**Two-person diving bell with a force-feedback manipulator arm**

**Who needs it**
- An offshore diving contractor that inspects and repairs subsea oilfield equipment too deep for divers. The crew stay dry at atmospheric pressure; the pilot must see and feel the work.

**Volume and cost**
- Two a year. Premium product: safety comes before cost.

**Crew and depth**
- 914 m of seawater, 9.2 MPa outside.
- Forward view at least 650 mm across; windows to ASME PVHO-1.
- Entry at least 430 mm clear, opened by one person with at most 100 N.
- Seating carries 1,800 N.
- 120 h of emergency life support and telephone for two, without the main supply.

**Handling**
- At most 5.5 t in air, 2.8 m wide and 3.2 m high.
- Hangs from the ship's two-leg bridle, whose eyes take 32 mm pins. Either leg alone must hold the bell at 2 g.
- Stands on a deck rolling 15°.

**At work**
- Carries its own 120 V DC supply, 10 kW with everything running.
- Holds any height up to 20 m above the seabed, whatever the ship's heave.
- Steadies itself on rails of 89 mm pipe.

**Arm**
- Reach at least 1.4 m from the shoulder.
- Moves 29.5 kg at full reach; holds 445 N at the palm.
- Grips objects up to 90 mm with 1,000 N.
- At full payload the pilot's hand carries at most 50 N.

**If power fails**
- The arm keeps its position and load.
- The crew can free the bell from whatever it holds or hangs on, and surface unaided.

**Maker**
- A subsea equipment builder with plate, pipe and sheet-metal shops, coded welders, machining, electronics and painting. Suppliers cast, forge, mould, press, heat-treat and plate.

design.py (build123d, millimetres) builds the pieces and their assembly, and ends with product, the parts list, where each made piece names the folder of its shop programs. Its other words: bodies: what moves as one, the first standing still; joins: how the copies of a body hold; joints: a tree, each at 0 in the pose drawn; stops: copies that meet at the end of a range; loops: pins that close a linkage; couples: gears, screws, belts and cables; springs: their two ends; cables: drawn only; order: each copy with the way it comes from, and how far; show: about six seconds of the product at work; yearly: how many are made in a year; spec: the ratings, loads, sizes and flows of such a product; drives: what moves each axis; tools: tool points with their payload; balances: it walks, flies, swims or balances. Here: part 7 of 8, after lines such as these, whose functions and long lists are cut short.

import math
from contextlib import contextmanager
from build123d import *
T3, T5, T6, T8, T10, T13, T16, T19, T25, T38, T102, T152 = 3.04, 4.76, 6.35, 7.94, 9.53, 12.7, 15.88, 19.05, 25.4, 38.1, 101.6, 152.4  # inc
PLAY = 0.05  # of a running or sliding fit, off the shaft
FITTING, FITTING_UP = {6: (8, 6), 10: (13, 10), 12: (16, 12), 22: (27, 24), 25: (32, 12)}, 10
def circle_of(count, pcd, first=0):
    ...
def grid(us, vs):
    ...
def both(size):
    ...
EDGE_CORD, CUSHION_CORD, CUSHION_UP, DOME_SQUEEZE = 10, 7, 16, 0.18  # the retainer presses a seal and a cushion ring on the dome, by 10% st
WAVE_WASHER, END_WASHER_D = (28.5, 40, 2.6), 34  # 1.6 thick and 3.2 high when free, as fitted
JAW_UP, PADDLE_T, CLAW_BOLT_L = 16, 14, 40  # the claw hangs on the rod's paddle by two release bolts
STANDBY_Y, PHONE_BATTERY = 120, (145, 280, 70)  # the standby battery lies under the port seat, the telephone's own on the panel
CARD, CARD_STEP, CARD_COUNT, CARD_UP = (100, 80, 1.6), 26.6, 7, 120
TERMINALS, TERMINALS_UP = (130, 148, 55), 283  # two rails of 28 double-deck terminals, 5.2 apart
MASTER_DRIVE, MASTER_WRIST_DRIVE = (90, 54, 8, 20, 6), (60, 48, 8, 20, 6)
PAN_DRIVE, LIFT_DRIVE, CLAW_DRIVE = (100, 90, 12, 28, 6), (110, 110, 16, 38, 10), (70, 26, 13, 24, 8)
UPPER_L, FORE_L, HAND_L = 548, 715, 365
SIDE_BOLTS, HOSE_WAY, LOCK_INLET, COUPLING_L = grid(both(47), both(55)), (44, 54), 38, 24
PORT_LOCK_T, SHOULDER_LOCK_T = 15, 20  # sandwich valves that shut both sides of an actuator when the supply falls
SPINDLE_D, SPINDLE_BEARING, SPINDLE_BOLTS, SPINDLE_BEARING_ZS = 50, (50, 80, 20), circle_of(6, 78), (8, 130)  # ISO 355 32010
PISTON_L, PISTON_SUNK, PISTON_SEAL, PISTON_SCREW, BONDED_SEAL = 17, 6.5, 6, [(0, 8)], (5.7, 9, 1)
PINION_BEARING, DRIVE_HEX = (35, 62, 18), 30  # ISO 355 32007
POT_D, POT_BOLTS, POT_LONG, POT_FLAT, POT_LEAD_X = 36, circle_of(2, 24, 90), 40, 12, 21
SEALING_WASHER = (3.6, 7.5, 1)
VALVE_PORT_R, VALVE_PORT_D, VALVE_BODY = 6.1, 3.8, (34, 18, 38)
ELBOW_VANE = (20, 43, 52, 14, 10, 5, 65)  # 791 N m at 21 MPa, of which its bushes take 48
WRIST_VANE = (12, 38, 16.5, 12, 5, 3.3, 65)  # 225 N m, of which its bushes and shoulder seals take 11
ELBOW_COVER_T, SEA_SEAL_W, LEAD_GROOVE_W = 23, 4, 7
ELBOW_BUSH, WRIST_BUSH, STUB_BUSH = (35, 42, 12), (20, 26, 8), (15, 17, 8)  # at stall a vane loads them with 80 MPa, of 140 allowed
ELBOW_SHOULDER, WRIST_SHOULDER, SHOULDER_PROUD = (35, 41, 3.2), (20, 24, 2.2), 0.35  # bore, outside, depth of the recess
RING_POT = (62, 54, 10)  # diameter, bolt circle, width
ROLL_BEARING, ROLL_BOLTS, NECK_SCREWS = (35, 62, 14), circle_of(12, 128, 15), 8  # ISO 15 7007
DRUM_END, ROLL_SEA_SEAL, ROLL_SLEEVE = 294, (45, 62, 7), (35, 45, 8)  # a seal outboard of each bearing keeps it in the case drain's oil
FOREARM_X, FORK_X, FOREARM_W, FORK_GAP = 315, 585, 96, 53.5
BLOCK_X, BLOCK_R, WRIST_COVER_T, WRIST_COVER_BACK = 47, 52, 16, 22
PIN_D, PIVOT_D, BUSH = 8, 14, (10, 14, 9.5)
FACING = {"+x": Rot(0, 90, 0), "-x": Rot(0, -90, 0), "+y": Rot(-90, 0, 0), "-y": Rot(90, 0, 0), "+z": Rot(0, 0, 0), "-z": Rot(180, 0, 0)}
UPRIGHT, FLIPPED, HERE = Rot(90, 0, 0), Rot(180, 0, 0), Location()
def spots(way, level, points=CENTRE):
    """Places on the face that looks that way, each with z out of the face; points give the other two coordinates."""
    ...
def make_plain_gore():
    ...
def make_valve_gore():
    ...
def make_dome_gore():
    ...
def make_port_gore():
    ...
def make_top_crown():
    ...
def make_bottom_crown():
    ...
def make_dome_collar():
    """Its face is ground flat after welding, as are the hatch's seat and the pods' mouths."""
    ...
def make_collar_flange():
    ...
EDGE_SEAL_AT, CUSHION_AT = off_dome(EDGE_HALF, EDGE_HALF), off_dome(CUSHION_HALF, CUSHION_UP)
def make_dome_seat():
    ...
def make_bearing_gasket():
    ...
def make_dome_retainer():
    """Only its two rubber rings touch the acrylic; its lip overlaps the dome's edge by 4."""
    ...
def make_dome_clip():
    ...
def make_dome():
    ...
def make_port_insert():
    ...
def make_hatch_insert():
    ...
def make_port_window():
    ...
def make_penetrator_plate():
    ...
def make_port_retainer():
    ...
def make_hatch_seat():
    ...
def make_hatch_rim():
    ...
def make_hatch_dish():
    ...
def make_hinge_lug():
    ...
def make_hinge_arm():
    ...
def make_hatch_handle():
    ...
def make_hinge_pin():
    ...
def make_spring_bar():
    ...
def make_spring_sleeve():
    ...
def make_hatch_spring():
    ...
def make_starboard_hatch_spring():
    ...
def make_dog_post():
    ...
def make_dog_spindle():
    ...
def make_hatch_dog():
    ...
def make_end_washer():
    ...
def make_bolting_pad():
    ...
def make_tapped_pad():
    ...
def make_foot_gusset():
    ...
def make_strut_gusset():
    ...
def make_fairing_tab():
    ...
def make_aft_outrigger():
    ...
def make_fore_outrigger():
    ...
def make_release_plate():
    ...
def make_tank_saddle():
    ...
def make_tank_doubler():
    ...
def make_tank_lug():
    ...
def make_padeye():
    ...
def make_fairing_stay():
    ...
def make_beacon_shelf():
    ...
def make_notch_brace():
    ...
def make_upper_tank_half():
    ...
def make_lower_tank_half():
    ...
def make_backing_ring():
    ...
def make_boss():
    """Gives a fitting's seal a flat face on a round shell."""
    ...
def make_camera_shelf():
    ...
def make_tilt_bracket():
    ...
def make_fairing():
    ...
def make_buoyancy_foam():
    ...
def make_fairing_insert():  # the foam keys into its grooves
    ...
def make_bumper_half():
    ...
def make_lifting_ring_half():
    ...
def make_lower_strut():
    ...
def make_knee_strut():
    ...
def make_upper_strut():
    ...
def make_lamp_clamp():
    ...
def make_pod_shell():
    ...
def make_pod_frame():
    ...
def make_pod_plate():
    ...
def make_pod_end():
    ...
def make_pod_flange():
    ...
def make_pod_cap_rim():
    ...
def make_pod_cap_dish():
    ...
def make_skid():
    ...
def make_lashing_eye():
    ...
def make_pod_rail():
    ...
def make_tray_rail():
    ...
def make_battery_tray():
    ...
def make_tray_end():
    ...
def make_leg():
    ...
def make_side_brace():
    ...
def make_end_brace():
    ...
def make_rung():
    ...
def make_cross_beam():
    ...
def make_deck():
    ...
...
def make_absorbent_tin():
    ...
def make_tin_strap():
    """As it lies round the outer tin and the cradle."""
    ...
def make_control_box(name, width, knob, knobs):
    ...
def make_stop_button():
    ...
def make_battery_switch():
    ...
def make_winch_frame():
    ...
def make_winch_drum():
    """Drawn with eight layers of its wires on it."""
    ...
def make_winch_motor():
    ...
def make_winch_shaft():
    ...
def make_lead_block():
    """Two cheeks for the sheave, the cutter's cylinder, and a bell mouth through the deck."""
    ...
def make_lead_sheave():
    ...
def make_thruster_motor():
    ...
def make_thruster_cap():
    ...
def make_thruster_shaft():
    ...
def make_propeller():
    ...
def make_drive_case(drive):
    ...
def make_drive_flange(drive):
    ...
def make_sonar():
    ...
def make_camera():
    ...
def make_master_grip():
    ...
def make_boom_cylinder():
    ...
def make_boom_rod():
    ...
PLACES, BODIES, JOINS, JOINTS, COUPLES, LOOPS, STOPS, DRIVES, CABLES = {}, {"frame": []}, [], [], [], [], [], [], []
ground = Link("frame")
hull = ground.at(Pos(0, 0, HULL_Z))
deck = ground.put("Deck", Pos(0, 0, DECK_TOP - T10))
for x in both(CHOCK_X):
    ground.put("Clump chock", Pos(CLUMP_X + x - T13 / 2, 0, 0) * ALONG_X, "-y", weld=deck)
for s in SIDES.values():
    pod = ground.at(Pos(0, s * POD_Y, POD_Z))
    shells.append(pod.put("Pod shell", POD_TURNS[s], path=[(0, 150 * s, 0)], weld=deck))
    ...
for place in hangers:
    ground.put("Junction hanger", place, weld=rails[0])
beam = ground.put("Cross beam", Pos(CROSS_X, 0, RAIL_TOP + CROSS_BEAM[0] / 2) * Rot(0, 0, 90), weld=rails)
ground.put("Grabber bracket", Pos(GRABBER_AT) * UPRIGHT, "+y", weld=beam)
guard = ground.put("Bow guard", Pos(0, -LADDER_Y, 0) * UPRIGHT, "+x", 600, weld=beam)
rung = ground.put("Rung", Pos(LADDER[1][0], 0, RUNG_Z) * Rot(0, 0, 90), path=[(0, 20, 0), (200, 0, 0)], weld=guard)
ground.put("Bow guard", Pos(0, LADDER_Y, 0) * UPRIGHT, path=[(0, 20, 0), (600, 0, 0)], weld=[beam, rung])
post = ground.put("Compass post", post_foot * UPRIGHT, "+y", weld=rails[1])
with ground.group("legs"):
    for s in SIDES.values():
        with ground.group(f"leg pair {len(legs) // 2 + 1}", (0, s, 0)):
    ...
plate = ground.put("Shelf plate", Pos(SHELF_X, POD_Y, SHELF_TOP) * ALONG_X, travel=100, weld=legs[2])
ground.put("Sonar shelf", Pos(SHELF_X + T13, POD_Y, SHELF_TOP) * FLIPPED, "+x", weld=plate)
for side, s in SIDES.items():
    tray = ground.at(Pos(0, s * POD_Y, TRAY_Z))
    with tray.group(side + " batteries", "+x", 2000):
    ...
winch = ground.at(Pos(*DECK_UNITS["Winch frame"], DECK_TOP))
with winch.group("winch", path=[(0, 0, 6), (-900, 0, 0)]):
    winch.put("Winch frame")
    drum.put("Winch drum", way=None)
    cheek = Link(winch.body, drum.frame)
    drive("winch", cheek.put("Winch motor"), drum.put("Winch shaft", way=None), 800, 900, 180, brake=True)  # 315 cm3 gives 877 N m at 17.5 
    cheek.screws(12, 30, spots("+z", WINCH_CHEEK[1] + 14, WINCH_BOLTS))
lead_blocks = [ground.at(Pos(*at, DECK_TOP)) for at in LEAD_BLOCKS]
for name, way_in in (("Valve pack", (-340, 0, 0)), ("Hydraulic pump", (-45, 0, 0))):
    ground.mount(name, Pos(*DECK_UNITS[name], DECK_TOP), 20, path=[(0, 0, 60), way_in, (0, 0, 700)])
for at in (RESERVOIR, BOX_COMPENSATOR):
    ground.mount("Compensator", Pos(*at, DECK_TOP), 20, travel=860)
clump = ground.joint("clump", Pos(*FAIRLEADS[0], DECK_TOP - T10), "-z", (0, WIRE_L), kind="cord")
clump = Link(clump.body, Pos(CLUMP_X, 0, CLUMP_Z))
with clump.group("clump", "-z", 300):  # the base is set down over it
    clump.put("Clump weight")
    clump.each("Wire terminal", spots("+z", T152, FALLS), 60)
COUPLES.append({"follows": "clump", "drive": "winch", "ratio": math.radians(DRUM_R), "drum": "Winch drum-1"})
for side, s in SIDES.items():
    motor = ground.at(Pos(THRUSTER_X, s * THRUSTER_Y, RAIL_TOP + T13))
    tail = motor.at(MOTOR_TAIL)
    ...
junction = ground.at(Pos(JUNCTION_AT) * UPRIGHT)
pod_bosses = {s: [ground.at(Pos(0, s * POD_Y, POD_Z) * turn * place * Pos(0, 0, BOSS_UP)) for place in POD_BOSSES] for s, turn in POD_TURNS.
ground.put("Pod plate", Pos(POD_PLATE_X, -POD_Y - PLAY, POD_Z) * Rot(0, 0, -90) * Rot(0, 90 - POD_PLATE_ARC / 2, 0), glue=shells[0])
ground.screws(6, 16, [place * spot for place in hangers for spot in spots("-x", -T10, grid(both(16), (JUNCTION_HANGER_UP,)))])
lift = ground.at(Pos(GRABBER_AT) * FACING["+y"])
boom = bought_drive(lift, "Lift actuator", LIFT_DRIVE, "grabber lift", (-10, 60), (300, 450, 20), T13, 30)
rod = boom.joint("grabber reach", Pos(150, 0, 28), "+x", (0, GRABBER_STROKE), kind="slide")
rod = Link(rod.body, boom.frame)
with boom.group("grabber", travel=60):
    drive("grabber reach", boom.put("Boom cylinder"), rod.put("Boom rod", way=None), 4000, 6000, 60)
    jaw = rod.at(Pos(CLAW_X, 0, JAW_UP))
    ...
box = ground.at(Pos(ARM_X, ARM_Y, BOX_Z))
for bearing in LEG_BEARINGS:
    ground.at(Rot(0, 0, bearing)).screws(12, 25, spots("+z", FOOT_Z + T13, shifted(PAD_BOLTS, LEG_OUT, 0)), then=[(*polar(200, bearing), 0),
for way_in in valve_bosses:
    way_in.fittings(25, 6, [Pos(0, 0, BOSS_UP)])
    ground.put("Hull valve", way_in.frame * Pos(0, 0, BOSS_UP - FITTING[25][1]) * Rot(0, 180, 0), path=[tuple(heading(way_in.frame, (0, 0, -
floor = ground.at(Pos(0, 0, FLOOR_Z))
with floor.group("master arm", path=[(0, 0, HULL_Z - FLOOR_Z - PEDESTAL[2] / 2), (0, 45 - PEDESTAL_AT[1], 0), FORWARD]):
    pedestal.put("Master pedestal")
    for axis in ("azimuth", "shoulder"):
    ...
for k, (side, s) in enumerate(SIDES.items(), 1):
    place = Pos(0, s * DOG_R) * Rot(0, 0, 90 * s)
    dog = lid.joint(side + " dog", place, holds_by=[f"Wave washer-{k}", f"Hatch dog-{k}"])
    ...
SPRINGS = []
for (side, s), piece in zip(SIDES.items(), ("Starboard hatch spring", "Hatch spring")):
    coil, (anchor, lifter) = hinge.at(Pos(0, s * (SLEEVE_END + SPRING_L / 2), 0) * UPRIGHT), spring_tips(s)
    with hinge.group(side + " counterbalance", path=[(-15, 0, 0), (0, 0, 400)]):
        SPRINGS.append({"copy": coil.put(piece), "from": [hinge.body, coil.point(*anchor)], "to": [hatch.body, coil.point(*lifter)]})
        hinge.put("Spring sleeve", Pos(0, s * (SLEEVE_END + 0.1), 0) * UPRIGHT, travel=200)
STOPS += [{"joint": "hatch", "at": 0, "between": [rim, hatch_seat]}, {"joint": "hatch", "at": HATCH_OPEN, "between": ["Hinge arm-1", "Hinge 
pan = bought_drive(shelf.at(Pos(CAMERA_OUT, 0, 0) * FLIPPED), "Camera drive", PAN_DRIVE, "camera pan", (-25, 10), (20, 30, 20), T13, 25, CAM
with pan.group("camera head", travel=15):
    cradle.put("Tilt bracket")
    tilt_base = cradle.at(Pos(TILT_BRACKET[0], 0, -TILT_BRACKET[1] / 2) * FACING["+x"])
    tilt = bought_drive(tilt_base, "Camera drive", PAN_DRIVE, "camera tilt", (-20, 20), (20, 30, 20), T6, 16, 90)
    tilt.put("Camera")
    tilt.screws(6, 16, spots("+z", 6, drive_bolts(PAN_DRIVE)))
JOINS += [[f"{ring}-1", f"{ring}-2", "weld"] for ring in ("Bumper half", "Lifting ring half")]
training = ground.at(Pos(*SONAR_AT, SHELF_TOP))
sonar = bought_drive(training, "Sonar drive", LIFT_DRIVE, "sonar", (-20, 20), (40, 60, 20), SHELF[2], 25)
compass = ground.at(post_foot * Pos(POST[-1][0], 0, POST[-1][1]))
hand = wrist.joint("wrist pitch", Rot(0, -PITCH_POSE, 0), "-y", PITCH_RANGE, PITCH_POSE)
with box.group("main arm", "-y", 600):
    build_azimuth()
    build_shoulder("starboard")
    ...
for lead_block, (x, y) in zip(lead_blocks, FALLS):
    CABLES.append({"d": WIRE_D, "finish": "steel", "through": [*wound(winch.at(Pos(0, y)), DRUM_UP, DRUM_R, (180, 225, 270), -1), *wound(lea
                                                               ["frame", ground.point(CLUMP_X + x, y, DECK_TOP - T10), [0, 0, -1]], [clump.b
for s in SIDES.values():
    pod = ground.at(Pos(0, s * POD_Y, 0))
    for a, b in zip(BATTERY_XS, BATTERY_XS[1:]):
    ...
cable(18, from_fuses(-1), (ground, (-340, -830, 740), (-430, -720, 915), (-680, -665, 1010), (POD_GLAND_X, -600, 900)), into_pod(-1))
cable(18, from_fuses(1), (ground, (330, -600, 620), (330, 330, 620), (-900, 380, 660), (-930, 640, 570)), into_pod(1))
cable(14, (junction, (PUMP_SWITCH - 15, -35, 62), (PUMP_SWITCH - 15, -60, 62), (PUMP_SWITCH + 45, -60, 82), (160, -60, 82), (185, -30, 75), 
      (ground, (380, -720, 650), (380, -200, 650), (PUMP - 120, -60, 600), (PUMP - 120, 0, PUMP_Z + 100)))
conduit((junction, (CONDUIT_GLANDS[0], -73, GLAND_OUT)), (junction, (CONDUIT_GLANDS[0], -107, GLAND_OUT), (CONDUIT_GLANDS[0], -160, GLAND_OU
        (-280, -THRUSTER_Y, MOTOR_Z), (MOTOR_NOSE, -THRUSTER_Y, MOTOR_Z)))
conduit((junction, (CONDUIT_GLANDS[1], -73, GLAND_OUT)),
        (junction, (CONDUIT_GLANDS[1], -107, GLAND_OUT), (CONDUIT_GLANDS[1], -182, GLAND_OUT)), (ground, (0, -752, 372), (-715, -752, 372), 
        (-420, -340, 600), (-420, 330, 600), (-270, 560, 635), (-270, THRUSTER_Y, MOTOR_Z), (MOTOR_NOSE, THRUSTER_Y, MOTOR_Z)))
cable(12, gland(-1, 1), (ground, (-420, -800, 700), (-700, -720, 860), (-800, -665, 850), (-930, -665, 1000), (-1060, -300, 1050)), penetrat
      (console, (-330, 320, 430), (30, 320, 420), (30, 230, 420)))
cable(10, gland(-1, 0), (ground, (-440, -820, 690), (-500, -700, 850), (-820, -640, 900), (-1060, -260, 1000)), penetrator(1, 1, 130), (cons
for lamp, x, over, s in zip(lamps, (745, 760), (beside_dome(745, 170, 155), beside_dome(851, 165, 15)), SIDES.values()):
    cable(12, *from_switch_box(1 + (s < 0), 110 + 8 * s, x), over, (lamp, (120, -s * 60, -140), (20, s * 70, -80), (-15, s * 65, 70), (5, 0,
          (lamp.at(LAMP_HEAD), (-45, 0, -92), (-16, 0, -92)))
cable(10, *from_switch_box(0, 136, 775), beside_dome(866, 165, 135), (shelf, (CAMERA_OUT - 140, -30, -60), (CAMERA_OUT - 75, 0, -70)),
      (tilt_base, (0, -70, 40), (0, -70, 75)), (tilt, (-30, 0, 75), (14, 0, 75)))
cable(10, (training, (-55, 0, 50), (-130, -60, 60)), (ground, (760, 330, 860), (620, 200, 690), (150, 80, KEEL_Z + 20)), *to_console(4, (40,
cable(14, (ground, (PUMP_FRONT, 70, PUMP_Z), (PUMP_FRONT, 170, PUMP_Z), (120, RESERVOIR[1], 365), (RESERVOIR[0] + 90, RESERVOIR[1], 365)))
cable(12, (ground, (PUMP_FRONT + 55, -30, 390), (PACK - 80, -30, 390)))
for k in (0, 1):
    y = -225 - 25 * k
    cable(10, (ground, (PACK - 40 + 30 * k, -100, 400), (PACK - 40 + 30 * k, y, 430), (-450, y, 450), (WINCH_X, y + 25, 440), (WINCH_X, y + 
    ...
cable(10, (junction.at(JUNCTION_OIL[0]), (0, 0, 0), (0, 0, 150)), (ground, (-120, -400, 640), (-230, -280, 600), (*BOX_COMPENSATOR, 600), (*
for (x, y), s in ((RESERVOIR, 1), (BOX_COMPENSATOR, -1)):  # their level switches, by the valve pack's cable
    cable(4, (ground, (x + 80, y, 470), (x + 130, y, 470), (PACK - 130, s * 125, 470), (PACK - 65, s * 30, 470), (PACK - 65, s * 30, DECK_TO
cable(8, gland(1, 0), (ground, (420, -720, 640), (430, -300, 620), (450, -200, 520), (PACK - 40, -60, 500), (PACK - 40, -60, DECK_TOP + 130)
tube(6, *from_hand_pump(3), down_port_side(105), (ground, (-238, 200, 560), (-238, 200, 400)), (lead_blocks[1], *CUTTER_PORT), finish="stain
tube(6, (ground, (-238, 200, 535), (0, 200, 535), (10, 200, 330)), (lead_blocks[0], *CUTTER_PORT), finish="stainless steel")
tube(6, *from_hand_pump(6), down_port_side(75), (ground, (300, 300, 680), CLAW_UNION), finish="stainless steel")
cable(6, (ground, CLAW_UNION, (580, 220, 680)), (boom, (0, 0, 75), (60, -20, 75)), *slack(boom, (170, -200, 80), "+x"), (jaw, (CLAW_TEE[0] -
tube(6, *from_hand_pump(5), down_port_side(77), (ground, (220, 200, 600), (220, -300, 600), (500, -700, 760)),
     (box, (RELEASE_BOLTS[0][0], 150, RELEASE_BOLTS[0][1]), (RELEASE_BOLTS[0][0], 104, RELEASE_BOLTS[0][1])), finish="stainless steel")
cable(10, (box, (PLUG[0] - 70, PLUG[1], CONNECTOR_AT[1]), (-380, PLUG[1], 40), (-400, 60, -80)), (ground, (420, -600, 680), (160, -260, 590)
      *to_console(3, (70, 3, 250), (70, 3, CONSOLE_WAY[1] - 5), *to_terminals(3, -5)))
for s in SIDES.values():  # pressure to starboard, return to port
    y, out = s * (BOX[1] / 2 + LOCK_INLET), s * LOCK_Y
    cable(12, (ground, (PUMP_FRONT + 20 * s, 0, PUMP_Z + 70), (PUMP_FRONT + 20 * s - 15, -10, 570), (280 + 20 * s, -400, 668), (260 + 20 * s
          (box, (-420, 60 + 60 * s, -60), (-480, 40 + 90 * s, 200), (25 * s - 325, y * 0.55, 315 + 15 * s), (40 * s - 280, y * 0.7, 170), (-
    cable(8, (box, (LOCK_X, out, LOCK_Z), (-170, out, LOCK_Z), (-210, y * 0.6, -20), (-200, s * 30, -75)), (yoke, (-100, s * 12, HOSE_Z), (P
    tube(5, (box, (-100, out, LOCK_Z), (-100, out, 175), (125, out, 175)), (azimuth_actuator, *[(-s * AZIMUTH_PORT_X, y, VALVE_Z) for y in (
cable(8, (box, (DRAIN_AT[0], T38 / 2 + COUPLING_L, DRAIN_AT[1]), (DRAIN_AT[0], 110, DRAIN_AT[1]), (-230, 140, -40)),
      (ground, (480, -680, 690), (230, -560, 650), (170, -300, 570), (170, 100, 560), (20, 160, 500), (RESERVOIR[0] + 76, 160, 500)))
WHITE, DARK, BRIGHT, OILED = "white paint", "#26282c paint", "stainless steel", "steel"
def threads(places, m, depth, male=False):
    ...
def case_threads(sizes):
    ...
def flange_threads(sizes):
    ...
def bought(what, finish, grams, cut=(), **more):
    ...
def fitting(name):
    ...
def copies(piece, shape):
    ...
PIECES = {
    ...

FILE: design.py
    "Lift actuator flange": bought("hydraulic rotary actuator 450 N m", BRIGHT, 1500, flange_threads(LIFT_DRIVE)),
    "Claw actuator case": bought("hydraulic rotary actuator 150 N m with pull-apart hose couplings", DARK, 880, case_threads(CLAW_DRIVE)),
    "Claw actuator flange": bought("hydraulic rotary actuator 150 N m with pull-apart hose couplings", BRIGHT, 220, flange_threads(CLAW_DRIVE)),
    "Boom cylinder": bought("guided hydraulic cylinder, 200 mm stroke", DARK, 5000),
    "Boom rod": bought("guided hydraulic cylinder, 200 mm stroke", BRIGHT, 1700),
    "Camera drive case": bought("underwater rotator with worm gear 24 V 20 W", DARK, 1600, case_threads(PAN_DRIVE)),
    "Camera drive flange": bought("underwater rotator with worm gear 24 V 20 W", BRIGHT, 400, flange_threads(PAN_DRIVE)),
    "Sonar drive case": bought("underwater rotator with worm gear 24 V 40 W", DARK, 2800, case_threads(LIFT_DRIVE)),
    "Sonar drive flange": bought("underwater rotator with worm gear 24 V 40 W", BRIGHT, 700, flange_threads(LIFT_DRIVE)),
    "Master drive case": bought("geared torque motor with potentiometer 24 V 45 W", "black paint", 680, case_threads(MASTER_DRIVE)),
    "Master drive flange": bought("geared torque motor with potentiometer 24 V 45 W", BRIGHT, 170, flange_threads(MASTER_DRIVE)),
    "Master wrist drive case": bought("geared torque motor with potentiometer 24 V 25 W", "black paint", 304, case_threads(MASTER_WRIST_DRIVE)),
    "Master wrist drive flange": bought("geared torque motor with potentiometer 24 V 25 W", BRIGHT, 76, flange_threads(MASTER_WRIST_DRIVE)),
    "Master grip": bought("hand grip with trigger potentiometer", "black plastic", 140),
    "Camera": bought("underwater television camera 24 V 8 W", "black paint", 1400),
    "Sonar": bought("obstacle sonar head 24 V 30 W", DARK, 14000),
    "Strobe": bought("self-powered xenon strobe with pressure switch", DARK, 1500),
    "Lamp": bought("underwater quartz-iodide lamp 120 V 500 W on swivel stem", "black paint", 2200, threads([FACING["+x"]], 10, 11, True)),
    "Compass globe": bought("magnetic compass in a glass sphere", "clear", 2700, material="glass"),
    "Compass card": bought("magnetic compass in a glass sphere", "grey paint", 300),
    "Scrubber": bought("soda-lime scrubber, two canisters and blower 24 V 20 W", "#a8482a paint", 11000),
    "Absorbent tin": bought("sealed tin with 5 kg of lithium hydroxide curtains and their magnetic hooks, takes up 4 kg of carbon dioxide without power", "yellow paint", 5500),
    "Tin strap": bought("webbing strap 25 mm with cam buckle", "black fabric", 60, material="fabric"),
    "Depth gauge": bought("depth gauge 0 to 1000 m", "black paint", 900),
    "Switch box": bought("switch and fuse panel with insulation monitor", "grey paint", 1100),
    "Converter": bought("converter 120 V to 24 V 20 A, with relays and terminals", "grey paint", 1500),
    "Gas monitor": bought("cabin monitor for oxygen, carbon dioxide and pressure, with alarm and own cell", "grey paint", 900),
    "Telephone": bought("wired and 27 kHz through-water telephone 24 V 20 W, 60 mA when listening, with change-over to its own battery", "grey paint", 1300),
    "Telephone battery": bought("alkaline battery pack 24 V 30 Ah, 32 D cells, in a case with fuse", "black plastic", 4800),
    "Telephone transducer": bought("through-water telephone transducer 27 kHz", "black rubber", 600),
    "Air bottle": bought("emergency air cylinder 1.4 m3 with regulator and mouthpiece, in its bracket", "yellow paint", 8000),
    "Release pump": bought("hydraulic hand pump with guarded four-way selector", "red paint", 3500),
    "Joystick": bought("two-axis thruster joystick", "black plastic", 700),
    "Stop button": bought("emergency stop switch 22 mm, 24 V 6 A", "red plastic", 60, threads([HERE], 22, 20, True)),
    "Battery switch": bought("rotary switch 22 mm, 24 V 6 A", "yellow plastic", 55, threads([HERE], 22, 20, True)),
    "Button nut": bought("panel nut M22x1.5", "black plastic", 4, threads(spots("+z", 6), 22, 6)),
    "Terminal block": bought("terminal block, 112 ways, 24 V 20 A", "grey plastic", 950),
    "Standoff": bought("male-female standoff M3", "brass", 3, threads([HERE], 3, 6, True) + threads(spots("+z", CARD_STEP - CARD[2]), 3, 9)),
    "Wave washer": bought("wave spring washer 28.5 x 40, stainless", BRIGHT, 8),
    "Release bolt": bought("hydraulic release bolt M20", BRIGHT, 1000, threads(spots("+z", -20), 20, 46, True)),
    "Claw release bolt": bought("hydraulic release bolt M10", BRIGHT, 140, threads(spots("+z", -10), 10, PADDLE_T + T13 - 10, True)),
    "Lifting pin": bought("hydraulic release pin 32 mm, 150 kN, spring-engaged", BRIGHT, 2800),
    "Azimuth valve": bought("line-ported pressure-control servo valve with port locks and two transducers, 21 MPa, 19 l/min, 8 mA", WHITE, 650, threads(AZIMUTH_MOUTHS, 6, 8)),
    "Shoulder valve": bought("pressure-control servo valve 21 MPa, 19 l/min, 8 mA", WHITE, 600),
    "Servo valve": bought("pressure-control servo valve ISO 10372-01 with its port seals and two transducers, 21 MPa, 7 l/min, 8 mA", "aluminium", 190),
    "Shoulder port lock": bought("sandwich lock valve 19 l/min, held open by the supply, with port seals and 23 MPa cross-port reliefs", WHITE, 320),
    "Port lock": bought("sandwich lock valve ISO 10372-01, held open by the supply, with port seals and 23 MPa cross-port reliefs", "aluminium", 60),
    "Lock valve": bought("solenoid three-way shut-off and relief valve 21 MPa, 24 V 14 W", "aluminium", 550, threads(LOCK_MOUTH, 12, 15)),
    "Return valve": bought("return-line check valve 21 MPa, opens at 0.03 MPa", "aluminium", 450, threads(LOCK_MOUTH, 12, 15)),
    "Pressure transducer": bought("pressure transducer 25 MPa", WHITE, 160, threads([HERE], 12, 11, True)),
    "Shoulder pot": bought("oil-filled servo potentiometer 5k", "aluminium", 110, threads(spots("+z", POT_LONG, POT_BOLTS), 3, 8)),
    "Shoulder pot spindle": bought("oil-filled servo potentiometer 5k", BRIGHT, 5),
    "Wrist pot": bought("oil-filled flat servo potentiometer 5k", "aluminium", 30, threads(spots("+z", POT_FLAT, POT_BOLTS), 3, 8)),
    "Wrist pot spindle": bought("oil-filled flat servo potentiometer 5k", BRIGHT, 5),
    "Ring pot": bought("oil-filled hollow-shaft potentiometer 5k, 35 mm", "aluminium", 35),
    "Ring pot wiper": bought("oil-filled hollow-shaft potentiometer 5k, 35 mm", "steel", 30),
    "Spindle bearing outer ring": bought("tapered roller bearing 32010", "steel", 209),
    "Spindle bearing inner ring": bought("tapered roller bearing 32010", "steel", 171),
    "Pinion bearing outer ring": bought("tapered roller bearing 32007", "steel", 124),
    "Pinion bearing inner ring": bought("tapered roller bearing 32007", "steel", 101),
    "Roll bearing outer ring": bought("angular contact ball bearing 7007, stainless, open", "steel", 85),
    "Roll bearing inner ring": bought("angular contact ball bearing 7007, stainless, open", "steel", 70),
    "Elbow bush": bought("PTFE-lined bronze bush 35 x 42 x 12 with oil hole", "bronze", 45),
    "Wrist bush": bought("PTFE-lined bronze bush 20 x 26 x 8", "bronze", 15),
    "Stub bush": bought("PTFE-lined bronze bush 15 x 17 x 8", "bronze", 3),
    "Thrust washer": bought("PTFE-faced bronze thrust washer 20 x 32 x 1.5", "bronze", 6),
    "Bush": bought("bronze bush 10 x 14 x 9.5", "bronze", 6),
    "Spindle seal": bought("shaft seal 60 x 80 x 7", "black rubber", 25, material="rubber NBR"),
    "Elbow sea seal": bought("shaft seal 35 x 42 x 4", "black rubber", 3, material="rubber NBR"),
    "Wrist sea seal": bought("shaft seal 20 x 26 x 4", "black rubber", 2, material="rubber NBR"),
    "Roll sea seal": bought("twin-lip shaft seal 45 x 62 x 7", "black rubber", 16, material="rubber NBR"),
    "Wrist shoulder seal": bought("PTFE-faced rotary seal 20 x 24 x 2.2 with anti-extrusion ring, 30 MPa", "black rubber", 0.7, material="rubber NBR"),
    "Elbow shoulder seal": bought("PTFE-faced rotary seal 35 x 41 x 3.2 with anti-extrusion ring, 30 MPa", "black rubber", 2, material="rubber NBR"),
    "Spindle nut": bought("lock nut KM10", "steel", 140, threads(spots("+z", 11), 50, 11)),
    "Roll nut": bought("lock nut KM7, stainless", "steel", 65, threads(spots("+z", 8), 35, 8)),
    "Forearm nut": bought("lock nut KM5, stainless", "steel", 28, threads(spots("+z", 7), 25, 7)),
    "Short dowel": {"bought": "ISO2338 8x22", "finish": BRIGHT},
    "Long dowel": {"bought": "ISO2338 8x45", "finish": BRIGHT},

    "Plug M6": {"bought": "ISO4026 M6x6", "finish": BRIGHT},
    "Plug M8": {"bought": "ISO4026 M8x8", "finish": BRIGHT},
    "Dome seal": {"bought": "ORING 850x7", "material": "rubber NBR"},
    "Dome cushion ring": bought("O-ring 890 x 7, as it lies on the dome, stretched 1.5%", "black rubber", 130, material="rubber NBR"),
    "Dome edge seal": bought("O-ring 900 x 10, as it lies on the dome, stretched 1%", "black rubber", 270, material="rubber NBR"),
    "Bearing gasket": bought("nylon-reinforced neoprene sheet 0.8, as it lies bonded in its cone", "black rubber", 200, material="rubber CR"),
    "Hatch seal": bought("O-ring 490 x 7, as it lies in its groove, stretched 2%", "black rubber", 72, material="rubber NBR"),
    "Pod seal": {"bought": "ORING 491x5", "material": "rubber NBR"},
    "Port seal": {"bought": "ORING 172x4", "material": "rubber NBR"},
    "Piston seal": {"bought": "ORING 26x2.5", "material": "rubber NBR"},
    "Shaft seal": {"bought": "ORING 31x2.5", "material": "rubber NBR"},
    "Roll seal": {"bought": "ORING 40x2.5", "material": "rubber NBR"},
    "Yoke seal": {"bought": "ORING 48x2.5", "material": "rubber NBR"},
    "Roll housing seal": {"bought": "ORING 43x2.5", "material": "rubber NBR"},
    "Grip seal": {"bought": "ORING 18x2.5", "material": "rubber NBR"},
    "Rod seal": {"bought": "ORING 11.7x1.5", "material": "rubber NBR"},
    "Dog seal": {"bought": "ORING 24x2.5", "material": "rubber NBR"},
    **{name: {"bought": name.replace("Screw", "ISO4762"), "finish": BRIGHT} for name in PLACES if name.startswith("Screw M")},
    **{name: fitting(name) for name in PLACES if " for " in name},
}

if __name__ == "__main__":
    assembly = Compound(children=[
        *copies("Plain gore", make_plain_gore()),  # Plain gore
        *copies("Valve gore", make_valve_gore()),  # Valve gore
        *copies("Upper dome gore", make_dome_gore()),  # Upper dome gore
        *copies("Lower dome gore", make_dome_gore()),  # Lower dome gore
        *copies("Port gore", make_port_gore()),  # Port gore
        *copies("Top crown", make_top_crown()),  # Top crown
        *copies("Bottom crown", make_bottom_crown()),  # Bottom crown
        *copies("Dome collar", make_dome_collar()),  # Dome collar
        *copies("Collar flange", make_collar_flange()),  # Collar flange
        *copies("Dome seat", make_dome_seat()),  # Dome seat
        *copies("Dome retainer", make_dome_retainer()),  # Dome retainer
        *copies("Dome clip", make_dome_clip()),  # Dome clip
        *copies("Port insert", make_port_insert()),  # Port insert
        *copies("Port window", make_port_window()),  # Port window
        *copies("Penetrator plate", make_penetrator_plate()),  # Penetrator plate
        *copies("Port retainer", make_port_retainer()),  # Port retainer
        *copies("Hatch seat", make_hatch_seat()),  # Hatch seat
        *copies("Hatch rim", make_hatch_rim()),  # Hatch rim
        *copies("Hatch dish", make_hatch_dish()),  # Hatch dish
        *copies("Hatch handle", make_hatch_handle()),  # Hatch handle
        *copies("Hatch insert", make_hatch_insert()),  # Hatch insert
        *copies("Hinge lug", make_hinge_lug()),  # Hinge lug
        *copies("Hinge arm", make_hinge_arm()),  # Hinge arm
        *copies("Hinge pin", make_hinge_pin()),  # Hinge pin
        *copies("Dog post", make_dog_post()),  # Dog post
        *copies("Dog spindle", make_dog_spindle()),  # Dog spindle
        *copies("Hatch dog", make_hatch_dog()),  # Hatch dog
        *copies("End washer", make_end_washer()),  # End washer
        *copies("Spring bar", make_spring_bar()),  # Spring bar
        *copies("Spring sleeve", make_spring_sleeve()),  # Spring sleeve
        *copies("Hatch spring", make_hatch_spring()),  # Hatch spring
        *copies("Starboard hatch spring", make_starboard_hatch_spring()),  # Starboard hatch spring
        *copies("Tray end", make_tray_end()),  # Tray end
        *copies("Foot pad", make_bolting_pad()),  # Foot pad
        *copies("Strut bracket pad", make_bolting_pad()),  # Strut bracket pad
        *copies("Leg pad", make_tapped_pad()),  # Leg pad
        *copies("Strut pad", make_tapped_pad()),  # Strut pad
        *copies("Foot gusset", make_foot_gusset()),  # Foot gusset
        *copies("Strut gusset", make_strut_gusset()),  # Strut gusset
        *copies("Fairing tab", make_fairing_tab()),  # Fairing tab
        *copies("Fairing stay", make_fairing_stay()),  # Fairing stay
        *copies("Beacon shelf", make_beacon_shelf()),  # Beacon shelf
        *copies("Padeye", make_padeye()),  # Padeye
        *copies("Aft outrigger", make_aft_outrigger()),  # Aft outrigger
        *copies("Fore outrigger", make_fore_outrigger()),  # Fore outrigger
        *copies("Release plate", make_release_plate()),  # Release plate
        *copies("Tank saddle", make_tank_saddle()),  # Tank saddle
        *copies("Tank lug", make_tank_lug()),  # Tank lug
        *copies("Tank doubler", make_tank_doubler()),  # Tank doubler
        *copies("Upper tank half", make_upper_tank_half()),  # Upper tank half
        *copies("Lower tank half", make_lower_tank_half()),  # Lower tank half
        *copies("Backing ring", make_backing_ring()),  # Backing ring
        *copies("Tank boss", make_boss()),  # Tank boss
        *copies("Hull boss", make_boss()),  # Hull boss
        *copies("Camera shelf", make_camera_shelf()),  # Camera shelf
        *copies("Tilt bracket", make_tilt_bracket()),  # Tilt bracket
        *copies("Fairing", make_fairing()),  # Fairing
        *copies("Fairing insert", make_fairing_insert()),  # Fairing insert
        *copies("Bumper half", make_bumper_half()),  # Bumper half
        *copies("Lifting ring half", make_lifting_ring_half()),  # Lifting ring half
        *copies("Lower strut", make_lower_strut()),  # Lower strut
        *copies("Knee strut", make_knee_strut()),  # Knee strut
        *copies("Upper strut", make_upper_strut()),  # Upper strut
        *copies("Notch brace", make_notch_brace()),  # Notch brace
        *copies("Lamp clamp", make_lamp_clamp()),  # Lamp clamp
        *copies("Pod shell", make_pod_shell()),  # Pod shell
        *copies("Pod frame", make_pod_frame()),  # Pod frame
        *copies("Pod boss", make_boss()),  # Pod boss
        *copies("Pod plate", make_pod_plate()),  # Pod plate
        *copies("Pod end", make_pod_end()),  # Pod end
        *copies("Pod flange", make_pod_flange()),  # Pod flange
        *copies("Pod cap rim", make_pod_cap_rim()),  # Pod cap rim
        *copies("Pod cap dish", make_pod_cap_dish()),  # Pod cap dish
        *copies("Skid", make_skid()),  # Skid
        *copies("Lashing eye", make_lashing_eye()),  # Lashing eye
        *copies("Pod rail", make_pod_rail()),  # Pod rail
        *copies("Tray rail", make_tray_rail()),  # Tray rail
        *copies("Battery tray", make_battery_tray()),  # Battery tray
        *copies("Leg", make_leg()),  # Leg
        *copies("Side brace", make_side_brace()),  # Side brace
        *copies("End brace", make_end_brace()),  # End brace
        *copies("Rung", make_rung()),  # Rung
        *copies("Cross beam", make_cross_beam()),  # Cross beam
        *copies("Deck", make_deck()),  # Deck
        *copies("Clump weight", make_clump_weight()),  # Clump weight
        *copies("Clump chock", make_clump_chock()),  # Clump chock
        *copies("Bow guard", make_bow_guard()),  # Bow guard
        *copies("Compass post", make_compass_post()),  # Compass post
        *copies("Sonar shelf", make_sonar_shelf()),  # Sonar shelf
        *copies("Shelf plate", make_shelf_plate()),  # Shelf plate
        *copies("Thruster bed", make_thruster_bed()),  # Thruster bed
        *copies("Guard ring", make_guard_ring()),  # Guard ring
        *copies("Guard flange", make_guard_flange()),  # Guard flange
        *copies("Guard stay", make_guard_stay()),  # Guard stay
        *copies("Junction box", make_junction_box()),  # Junction box
        *copies("Junction lid", make_junction_lid()),  # Junction lid
        *copies("Lid panel", make_lid_panel()),  # Lid panel
        *copies("Lid plate", make_lid_plate()),  # Lid plate
        *copies("Junction gasket", make_junction_gasket()),  # Junction gasket
        *copies("Junction hanger", make_junction_hanger()),  # Junction hanger
        *copies("Grabber bracket", make_grabber_bracket()),  # Grabber bracket
        *copies("Fixed jaw", make_fixed_jaw()),  # Fixed jaw
        *copies("Moving jaw", make_moving_jaw()),  # Moving jaw
        *copies("Jaw pad", make_jaw_pad()),  # Jaw pad
        *copies("Floor bearer", make_floor_bearer()),  # Floor bearer
        *copies("Cabin floor", make_cabin_floor()),  # Cabin floor
        *copies("Bench", make_bench()),  # Bench
        *copies("Tin cradle", make_tin_cradle()),  # Tin cradle
        *copies("Cushion", make_cushion()),  # Cushion
        *copies("Console", make_console()),  # Console
        *copies("Instrument panel", make_instrument_panel()),  # Instrument panel
        *copies("Master pedestal", make_master_pedestal()),  # Master pedestal
        *copies("Master knuckle", make_master_knuckle()),  # Master knuckle
        *copies("Master elbow", make_master_elbow()),  # Master elbow
        *copies("Master forearm", make_master_forearm()),  # Master forearm
        *copies("Master upper arm", make_master_upper_arm()),  # Master upper arm
        *copies("Servo card", make_servo_card()),  # Servo card
        *copies("Mount beam", make_mount_beam()),  # Mount beam
        *copies("Mount flange", make_mount_flange()),  # Mount flange
        *copies("Shoulder box", make_shoulder_box()),  # Shoulder box
        *copies("Side cover", make_side_cover()),  # Side cover
        *copies("Azimuth plate", make_azimuth_plate()),  # Azimuth plate
        *copies("Yoke", make_yoke()),  # Yoke
        *copies("Yoke cheek", make_yoke_cheek()),  # Yoke cheek
        *copies("Shoulder manifold", make_shoulder_manifold()),  # Shoulder manifold
        *copies("Forearm manifold", make_forearm_manifold()),  # Forearm manifold
        *copies("Upper manifold", make_upper_manifold()),  # Upper manifold
        *copies("Rack housing", make_rack_housing()),  # Rack housing
        *copies("Barrel", make_barrel()),  # Barrel
        *copies("Barrel cap", make_barrel_cap()),  # Barrel cap
        *copies("Bearing cover", make_bearing_cover()),  # Bearing cover
        *copies("Sensor cap", make_sensor_cap()),  # Sensor cap
        *copies("Arm flange", make_arm_flange()),  # Arm flange
        *copies("Upper arm", make_upper_arm()),  # Upper arm
        *copies("Upper arm cover", make_upper_arm_cover()),  # Upper arm cover
        *copies("Elbow cheek", make_elbow_cheek()),  # Elbow cheek
        *copies("Elbow housing", make_elbow_housing()),  # Elbow housing
        *copies("Elbow cover", make_elbow_cover()),  # Elbow cover
        *copies("Roll neck", make_roll_neck()),  # Roll neck
        *copies("Roll housing", make_roll_housing()),  # Roll housing
        *copies("Roll cover", make_roll_cover()),  # Roll cover
        *copies("Oil way seal", make_o_ring(6, 1.5)),  # Oil way seal
        *copies("Forearm", make_forearm()),  # Forearm
        *copies("Top cheek", make_top_cheek()),  # Top cheek
        *copies("Bottom cheek", make_bottom_cheek()),  # Bottom cheek
        *copies("Wrist block", make_wrist_block()),  # Wrist block
        *copies("Wrist cover", make_wrist_cover()),  # Wrist cover
        *copies("Yaw sensor disc", make_yaw_sensor_disc()),  # Yaw sensor disc
        *copies("Wrist plate", make_wrist_plate()),  # Wrist plate
        *copies("Forearm plate", make_forearm_plate()),  # Forearm plate
        *copies("Sensing cheek", make_sensing_cheek()),  # Sensing cheek
        *copies("Driven cheek", make_driven_cheek()),  # Driven cheek
        *copies("Palm", make_palm()),  # Palm
        *copies("Outer link", make_outer_link()),  # Outer link
        *copies("Hand plate", make_hand_plate()),  # Hand plate
        *copies("Pitch sensor disc", make_sensor_disc()),  # Pitch sensor disc
        *copies("Azimuth spindle", make_azimuth_spindle()),  # Azimuth spindle
        *copies("Rack", make_rack()),  # Rack
        *copies("Pinion", make_pinion()),  # Pinion
        *copies("Shoulder cheek", make_shoulder_cheek()),  # Shoulder cheek
        *copies("Elbow rotor", make_elbow_rotor()),  # Elbow rotor
        *copies("Roll rotor", make_roll_rotor()),  # Roll rotor
        *copies("Wrist rotor", make_wrist_rotor()),  # Wrist rotor
        *copies("Trunnion", make_trunnion()),  # Trunnion
        *copies("Piston", make_piston()),  # Piston
        *copies("Elbow vane seal", make_elbow_vane_seal()),  # Elbow vane seal
        *copies("Elbow hub seal", make_elbow_hub_seal()),  # Elbow hub seal
        *copies("Roll vane seal", make_roll_vane_seal()),  # Roll vane seal
        *copies("Roll hub seal", make_roll_hub_seal()),  # Roll hub seal
        *copies("Wrist vane seal", make_wrist_vane_seal()),  # Wrist vane seal
        *copies("Wrist hub seal", make_wrist_hub_seal()),  # Wrist hub seal
        *copies("Gland", make_gland()),  # Gland
        *copies("Grip piston", make_grip_piston()),  # Grip piston
        *copies("Crosshead", make_crosshead()),  # Crosshead
        *copies("Drag link", make_drag_link()),  # Drag link
        *copies("Bell crank", make_bell_crank()),  # Bell crank
        *copies("Link pivot", make_link_pivot()),  # Link pivot
        *copies("Finger", make_finger()),  # Finger
        *copies("Dome", make_dome()),  # Dome
        *copies("Chafing tape", make_chafing_tape()),  # Chafing tape
        *copies("Battery", make_battery()),  # Battery
        *copies("Battery fuse", make_boxed_unit("Battery fuse", 70, 60, 40)),  # Battery fuse
        *copies("Vent plug", make_screwed_unit(8, 17, 8)),  # Vent plug
        *copies("Blanking plug", make_screwed_unit(22, 27, FITTING_UP)),  # Blanking plug
        *copies("Purge plug", make_screwed_unit(25, 32, 14)),  # Purge plug
        *copies("Standby battery", make_boxed_unit("Standby battery", 175, 330, 130)),  # Standby battery
        *copies("Oxygen valve", make_screwed_unit(25, 32, 60)),  # Oxygen valve
        *copies("Hull valve", make_hull_valve()),  # Hull valve
        *copies("Equalising valve", make_equalising_valve()),  # Equalising valve
        *copies("Hatch catch", make_hatch_catch()),  # Hatch catch
        *copies("Hatch catch pin", make_hatch_catch_pin()),  # Hatch catch pin
        *copies("Cabin relief valve", make_relief_valve()),  # Cabin relief valve
        *copies("Oxygen regulator", make_round_unit("Oxygen regulator", (70, 40), (40, 70))),  # Oxygen regulator
        *copies("Buoyancy foam", make_buoyancy_foam()),  # Buoyancy foam
        *copies("Breakaway coupling", make_screwed_unit(12, 19, COUPLING_L)),  # Breakaway coupling
        *copies("Hose clip", make_hose_clip()),  # Hose clip
        *copies("Banjo tee", make_banjo_tee()),  # Banjo tee
        *copies("Bonded seal", make_ring(*BONDED_SEAL)),  # Bonded seal
        *copies("Lead gland", make_fitting(6, 3)),  # Lead gland
        *copies("Sealing washer", make_ring(*SEALING_WASHER)),  # Sealing washer
        *copies("Roll shim", make_ring(35.1, 45, 1)),  # Roll shim
        *copies("Roll sleeve", make_ring(*ROLL_SLEEVE)),  # Roll sleeve
        *copies("Yoke dowel", make_dowel(30)),  # Yoke dowel
        *copies("Elbow cover seal", make_cover_seal(ELBOW_VANE)),  # Elbow cover seal
        *copies("Wrist cover seal", make_cover_seal(WRIST_VANE)),  # Wrist cover seal
        *copies("Roll cover seal", make_o_ring(101, 2.5)),  # Roll cover seal
        *copies("Plate seal", make_o_ring(198, 5)),  # Plate seal
        *copies("Pod band", make_pod_band()),  # Pod band
        *copies("Anode", make_boxed_unit("Anode", 96, 50, 22)),  # Anode
        *copies("Wire terminal", make_wire_terminal()),  # Wire terminal
        *copies("Winch frame", make_winch_frame()),  # Winch frame
        *copies("Winch motor", make_winch_motor()),  # Winch motor
        *copies("Winch shaft", make_winch_shaft()),  # Winch shaft
        *copies("Winch drum", make_winch_drum()),  # Winch drum
        *copies("Lead block", make_lead_block()),  # Lead block
        *copies("Lead sheave", make_lead_sheave()),  # Lead sheave
        *copies("Hydraulic pump", make_lying_unit("Hydraulic pump", 105, (200, -220, 110), (140, 110, 220))),  # Hydraulic pump
        *copies("Valve pack", make_boxed_unit("Valve pack", 160, 200, 130)),  # Valve pack
        *copies("Arm connector", make_boxed_unit("Arm connector", 70, 56, 40)),  # Arm connector
        *copies("Cable plug", make_round_unit("Cable plug", (52, 40), (44, 165))),  # Cable plug
        *copies("Compensator", make_round_unit("Compensator", (180, 90), (160, 220))),  # Compensator
        *copies("Thruster motor", make_thruster_motor()),  # Thruster motor
        *copies("Thruster cap", make_thruster_cap()),  # Thruster cap
        *copies("Thruster shaft", make_thruster_shaft()),  # Thruster shaft
        *copies("Propeller", make_propeller()),  # Propeller
        *copies("Contactor", make_boxed_unit("Contactor", 60, 70, 62)),  # Contactor
        *copies("Pod contactor", make_boxed_unit("Pod contactor", 70, 60, 62)),  # Pod contactor
        *copies("Fuse block", make_boxed_unit("Fuse block", 60, 126, 40)),  # Fuse block
        *copies("Thruster controller", make_boxed_unit("Thruster controller", 100, 146, 55)),  # Thruster controller
        *copies("Lift actuator case", make_drive_case(LIFT_DRIVE)),  # Lift actuator case
        *copies("Lift actuator flange", make_drive_flange(LIFT_DRIVE)),  # Lift actuator flange
        *copies("Claw actuator case", make_drive_case(CLAW_DRIVE)),  # Claw actuator case
        *copies("Claw actuator flange", make_drive_flange(CLAW_DRIVE)),  # Claw actuator flange
        *copies("Boom cylinder", make_boom_cylinder()),  # Boom cylinder
        *copies("Boom rod", make_boom_rod()),  # Boom rod
        *copies("Camera drive case", make_drive_case(PAN_DRIVE)),  # Camera drive case
        *copies("Camera drive flange", make_drive_flange(PAN_DRIVE)),  # Camera drive flange
        *copies("Sonar drive case", make_drive_case(LIFT_DRIVE)),  # Sonar drive case
        *copies("Sonar drive flange", make_drive_flange(LIFT_DRIVE)),  # Sonar drive flange
        *copies("Master drive case", make_drive_case(MASTER_DRIVE)),  # Master drive case
        *copies("Master drive flange", make_drive_flange(MASTER_DRIVE)),  # Master drive flange
        *copies("Master wrist drive case", make_drive_case(MASTER_WRIST_DRIVE)),  # Master wrist drive case
        *copies("Master wrist drive flange", make_drive_flange(MASTER_WRIST_DRIVE)),  # Master wrist drive flange
        *copies("Master grip", make_master_grip()),  # Master grip
        *copies("Camera", make_camera()),  # Camera
        *copies("Sonar", make_sonar()),  # Sonar
        *copies("Strobe", make_round_unit("Strobe", (88, 120), (76, 175))),  # Strobe
        *copies("Lamp", make_lamp()),  # Lamp
        *copies("Compass globe", make_compass_globe()),  # Compass globe
        *copies("Compass card", make_compass_card()),  # Compass card
        *copies("Scrubber", make_scrubber()),  # Scrubber
        *copies("Absorbent tin", make_absorbent_tin()),  # Absorbent tin
        *copies("Tin strap", make_tin_strap()),  # Tin strap
        *copies("Depth gauge", make_round_unit("Depth gauge", (136, 45))),  # Depth gauge
        *copies("Switch box", make_control_box("Switch box", 150, 18, grid(both(30), (-54, -18, 18, 54)))),  # Switch box
        *copies("Converter", make_boxed_unit("Converter", 120, 150, 60)),  # Converter
        *copies("Gas monitor", make_control_box("Gas monitor", 136, 48, circle_of(3, 64))),  # Gas monitor
        *copies("Telephone", make_control_box("Telephone", 150, 40, grid((0,), both(40)))),  # Telephone
        *copies("Telephone battery", make_boxed_unit("Telephone battery", *PHONE_BATTERY)),  # Telephone battery
        *copies("Telephone transducer", make_round_unit("Telephone transducer", (62, 80))),  # Telephone transducer
        *copies("Air bottle", make_lying_unit("Air bottle", 73, (140, -200, 170), (36, 170, 215))),  # Air bottle
        *copies("Release pump", make_round_unit("Release pump", (90, 90), (24, 260))),  # Release pump
        *copies("Joystick", make_round_unit("Joystick", (86, 110), (26, 230))),  # Joystick
        *copies("Stop button", make_stop_button()),  # Stop button
        *copies("Battery switch", make_battery_switch()),  # Battery switch
        *copies("Button nut", make_lock_nut(22, 30, 6)),  # Button nut
        *copies("Terminal block", make_boxed_unit("Terminal block", *TERMINALS)),  # Terminal block
        *copies("Standoff", make_standoff()),  # Standoff
        *copies("Wave washer", make_ring(*WAVE_WASHER)),  # Wave washer
        *copies("Release bolt", make_release_bolt()),  # Release bolt
        *copies("Claw release bolt", make_claw_release_bolt()),  # Claw release bolt
        *copies("Lifting pin", make_lifting_pin()),  # Lifting pin
        *copies("Azimuth valve", make_azimuth_valve()),  # Azimuth valve
        *copies("Shoulder valve", make_shoulder_valve()),  # Shoulder valve
        *copies("Servo valve", make_boxed_unit("Servo valve", *VALVE_BODY)),  # Servo valve
        *copies("Shoulder port lock", make_shoulder_valve(SHOULDER_LOCK_T)),  # Shoulder port lock
        *copies("Port lock", make_port_lock()),  # Port lock
        *copies("Lock valve", make_lock_valve()),  # Lock valve
        *copies("Return valve", make_lock_valve()),  # Return valve
        *copies("Pressure transducer", make_transducer()),  # Pressure transducer
        *copies("Shoulder pot", make_pot(POT_LONG)),  # Shoulder pot
        *copies("Shoulder pot spindle", make_pot_spindle()),  # Shoulder pot spindle
        *copies("Wrist pot", make_pot(POT_FLAT)),  # Wrist pot
        *copies("Wrist pot spindle", make_pot_spindle()),  # Wrist pot spindle
        *copies("Ring pot", make_ring_pot()),  # Ring pot
        *copies("Ring pot wiper", make_ring(35.02, 46, RING_POT[2])),  # Ring pot wiper

        *copies("Spindle bearing outer ring", make_outer_ring(*SPINDLE_BEARING)),  # Spindle bearing outer ring
        *copies("Spindle bearing inner ring", make_inner_ring(*SPINDLE_BEARING)),  # Spindle bearing inner ring
        *copies("Pinion bearing outer ring", make_outer_ring(*PINION_BEARING)),  # Pinion bearing outer ring
        *copies("Pinion bearing inner ring", make_inner_ring(*PINION_BEARING)),  # Pinion bearing inner ring
        *copies("Roll bearing outer ring", make_outer_ring(*ROLL_BEARING)),  # Roll bearing outer ring
        *copies("Roll bearing inner ring", make_inner_ring(*ROLL_BEARING)),  # Roll bearing inner ring
        *copies("Elbow bush", make_drained_bush(*ELBOW_BUSH)),  # Elbow bush
        *copies("Wrist bush", make_ring(*WRIST_BUSH)),  # Wrist bush
        *copies("Stub bush", make_ring(*STUB_BUSH)),  # Stub bush
        *copies("Thrust washer", make_ring(20.2, 32, FORK_GAP - BLOCK_R - PLAY)),  # Thrust washer
        *copies("Bush", make_ring(*BUSH)),  # Bush
        *copies("Spindle seal", make_ring(60, 80, 7)),  # Spindle seal
        *copies("Elbow sea seal", make_ring(*ELBOW_BUSH[:2], SEA_SEAL_W)),  # Elbow sea seal
        *copies("Wrist sea seal", make_ring(*WRIST_BUSH[:2], SEA_SEAL_W)),  # Wrist sea seal
        *copies("Roll sea seal", make_ring(*ROLL_SEA_SEAL)),  # Roll sea seal
        *copies("Wrist shoulder seal", make_shoulder_seal(*WRIST_SHOULDER)),  # Wrist shoulder seal
        *copies("Elbow shoulder seal", make_shoulder_seal(*ELBOW_SHOULDER)),  # Elbow shoulder seal
        *copies("Spindle nut", make_lock_nut(50, 70, 11)),  # Spindle nut
        *copies("Roll nut", make_lock_nut(35, 52, 8)),  # Roll nut
        *copies("Forearm nut", make_lock_nut(25, 38, 7)),  # Forearm nut
        *copies("Short dowel", make_dowel(22)),  # Short dowel
        *copies("Long dowel", make_dowel(45)),  # Long dowel
        *copies("Plug M6", make_plug(6)),  # Plug M6
        *copies("Plug M8", make_plug(8)),  # Plug M8
        *copies("Dome seal", make_o_ring(850, 7)),  # Dome seal
        *copies("Dome cushion ring", make_o_ring(2 * CUSHION_AT[0] - CUSHION_CORD, CUSHION_CORD)),  # Dome cushion ring
        *copies("Dome edge seal", make_o_ring(2 * EDGE_SEAL_AT[0] - EDGE_CORD, EDGE_CORD)),  # Dome edge seal
        *copies("Bearing gasket", make_bearing_gasket()),  # Bearing gasket
        *copies("Hatch seal", make_o_ring(499, 7)),  # Hatch seal
        *copies("Pod seal", make_o_ring(491, 5)),  # Pod seal
        *copies("Port seal", make_o_ring(172, 4)),  # Port seal
        *copies("Piston seal", make_o_ring(26, 2.5)),  # Piston seal
        *copies("Shaft seal", make_o_ring(31, 2.5)),  # Shaft seal
        *copies("Roll seal", make_o_ring(40, 2.5)),  # Roll seal
        *copies("Yoke seal", make_o_ring(48, 2.5)),  # Yoke seal
        *copies("Roll housing seal", make_o_ring(43, 2.5)),  # Roll housing seal
        *copies("Grip seal", make_o_ring(18, 2.5)),  # Grip seal
        *copies("Rod seal", make_o_ring(11.7, 1.5)),  # Rod seal
        *copies("Dog seal", make_o_ring(24, 2.5)),  # Dog seal
        *copies("Stud fitting M6 for 3", make_fitting(6, 3)),  # Stud fitting M6 for 3
        *copies("Stud fitting M6 for 4", make_fitting(6, 4)),  # Stud fitting M6 for 4
        *copies("Stud fitting M6 for 5", make_fitting(6, 5)),  # Stud fitting M6 for 5
        *copies("Stud fitting M10 for 3", make_fitting(10, 3)),  # Stud fitting M10 for 3
        *copies("Stud fitting M10 for 5", make_fitting(10, 5)),  # Stud fitting M10 for 5
        *copies("Stud fitting M10 for 8", make_fitting(10, 8)),  # Stud fitting M10 for 8
        *copies("Stud fitting M12 for 4", make_fitting(12, 4)),  # Stud fitting M12 for 4
        *copies("Stud fitting M12 for 5", make_fitting(12, 5)),  # Stud fitting M12 for 5
        *copies("Stud fitting M12 for 10", make_fitting(12, 10)),  # Stud fitting M12 for 10
        *copies("Penetrator M22 for 12", make_fitting(22, 12)),  # Penetrator M22 for 12
        *copies("Penetrator M25 for 6", make_fitting(25, 6)),  # Penetrator M25 for 6
        *copies("Penetrator M25 for 18", make_fitting(25, 18)),  # Penetrator M25 for 18
        *copies("Screw M3x8", make_cap_screw(3, 8)),  # Screw M3x8
        *copies("Screw M3x12", make_cap_screw(3, 12)),  # Screw M3x12
        *copies("Screw M3x16", make_cap_screw(3, 16)),  # Screw M3x16
        *copies("Screw M4x10", make_cap_screw(4, 10)),  # Screw M4x10
        *copies("Screw M4x16", make_cap_screw(4, 16)),  # Screw M4x16
        *copies("Screw M4x35", make_cap_screw(4, 35)),  # Screw M4x35
        *copies("Screw M5x10", make_cap_screw(5, 10)),  # Screw M5x10
        *copies("Screw M5x12", make_cap_screw(5, 12)),  # Screw M5x12
        *copies("Screw M5x16", make_cap_screw(5, 16)),  # Screw M5x16
        *copies("Screw M5x20", make_cap_screw(5, 20)),  # Screw M5x20
        *copies("Screw M5x25", make_cap_screw(5, 25)),  # Screw M5x25
        *copies("Screw M5x30", make_cap_screw(5, 30)),  # Screw M5x30
        *copies("Screw M5x35", make_cap_screw(5, 35)),  # Screw M5x35
        *copies("Screw M5x100", make_cap_screw(5, 100)),  # Screw M5x100
        *copies("Screw M6x10", make_cap_screw(6, 10)),  # Screw M6x10
        *copies("Screw M6x12", make_cap_screw(6, 12)),  # Screw M6x12
        *copies("Screw M6x14", make_cap_screw(6, 14)),  # Screw M6x14
        *copies("Screw M6x16", make_cap_screw(6, 16)),  # Screw M6x16
        *copies("Screw M6x20", make_cap_screw(6, 20)),  # Screw M6x20
        *copies("Screw M6x25", make_cap_screw(6, 25)),  # Screw M6x25
        *copies("Screw M6x30", make_cap_screw(6, 30)),  # Screw M6x30
        *copies("Screw M6x50", make_cap_screw(6, 50)),  # Screw M6x50
        *copies("Screw M8x16", make_cap_screw(8, 16)),  # Screw M8x16
        *copies("Screw M8x20", make_cap_screw(8, 20)),  # Screw M8x20
        *copies("Screw M8x25", make_cap_screw(8, 25)),  # Screw M8x25
        *copies("Screw M8x30", make_cap_screw(8, 30)),  # Screw M8x30
        *copies("Screw M8x40", make_cap_screw(8, 40)),  # Screw M8x40
        *copies("Screw M10x20", make_cap_screw(10, 20)),  # Screw M10x20
        *copies("Screw M10x25", make_cap_screw(10, 25)),  # Screw M10x25
        *copies("Screw M10x30", make_cap_screw(10, 30)),  # Screw M10x30
        *copies("Screw M10x35", make_cap_screw(10, 35)),  # Screw M10x35
        *copies("Screw M10x40", make_cap_screw(10, 40)),  # Screw M10x40
        *copies("Screw M10x45", make_cap_screw(10, 45)),  # Screw M10x45
        *copies("Screw M10x50", make_cap_screw(10, 50)),  # Screw M10x50
        *copies("Screw M10x55", make_cap_screw(10, 55)),  # Screw M10x55
        *copies("Screw M12x25", make_cap_screw(12, 25)),  # Screw M12x25
        *copies("Screw M12x30", make_cap_screw(12, 30)),  # Screw M12x30
        *copies("Screw M12x40", make_cap_screw(12, 40)),  # Screw M12x40
        *copies("Screw M12x45", make_cap_screw(12, 45)),  # Screw M12x45
    ])

product = {
    "name": "ARMS I diving bell with force-feedback manipulator",
    "yearly": 2,
    "pieces": PIECES,
    "bodies": BODIES,
    "joins": JOINS,
    "joints": JOINTS,
    "stops": STOPS,
    "loops": LOOPS,
    "springs": SPRINGS,
    "couples": COUPLES,
    "drives": DRIVES,  # the arm's: rated at two thirds of 21 MPa, peak at stall
    "balances": True,  # it swims: with its crew it is 0.26 t heavy on its wire, 2 degrees bow down, and rises with 290 kg once the clump is dropped
    "tools": [{"on": "Palm-1", "at": hand.point(HAND_L - 40, 0, 0), "payload_kg": 29.5}],
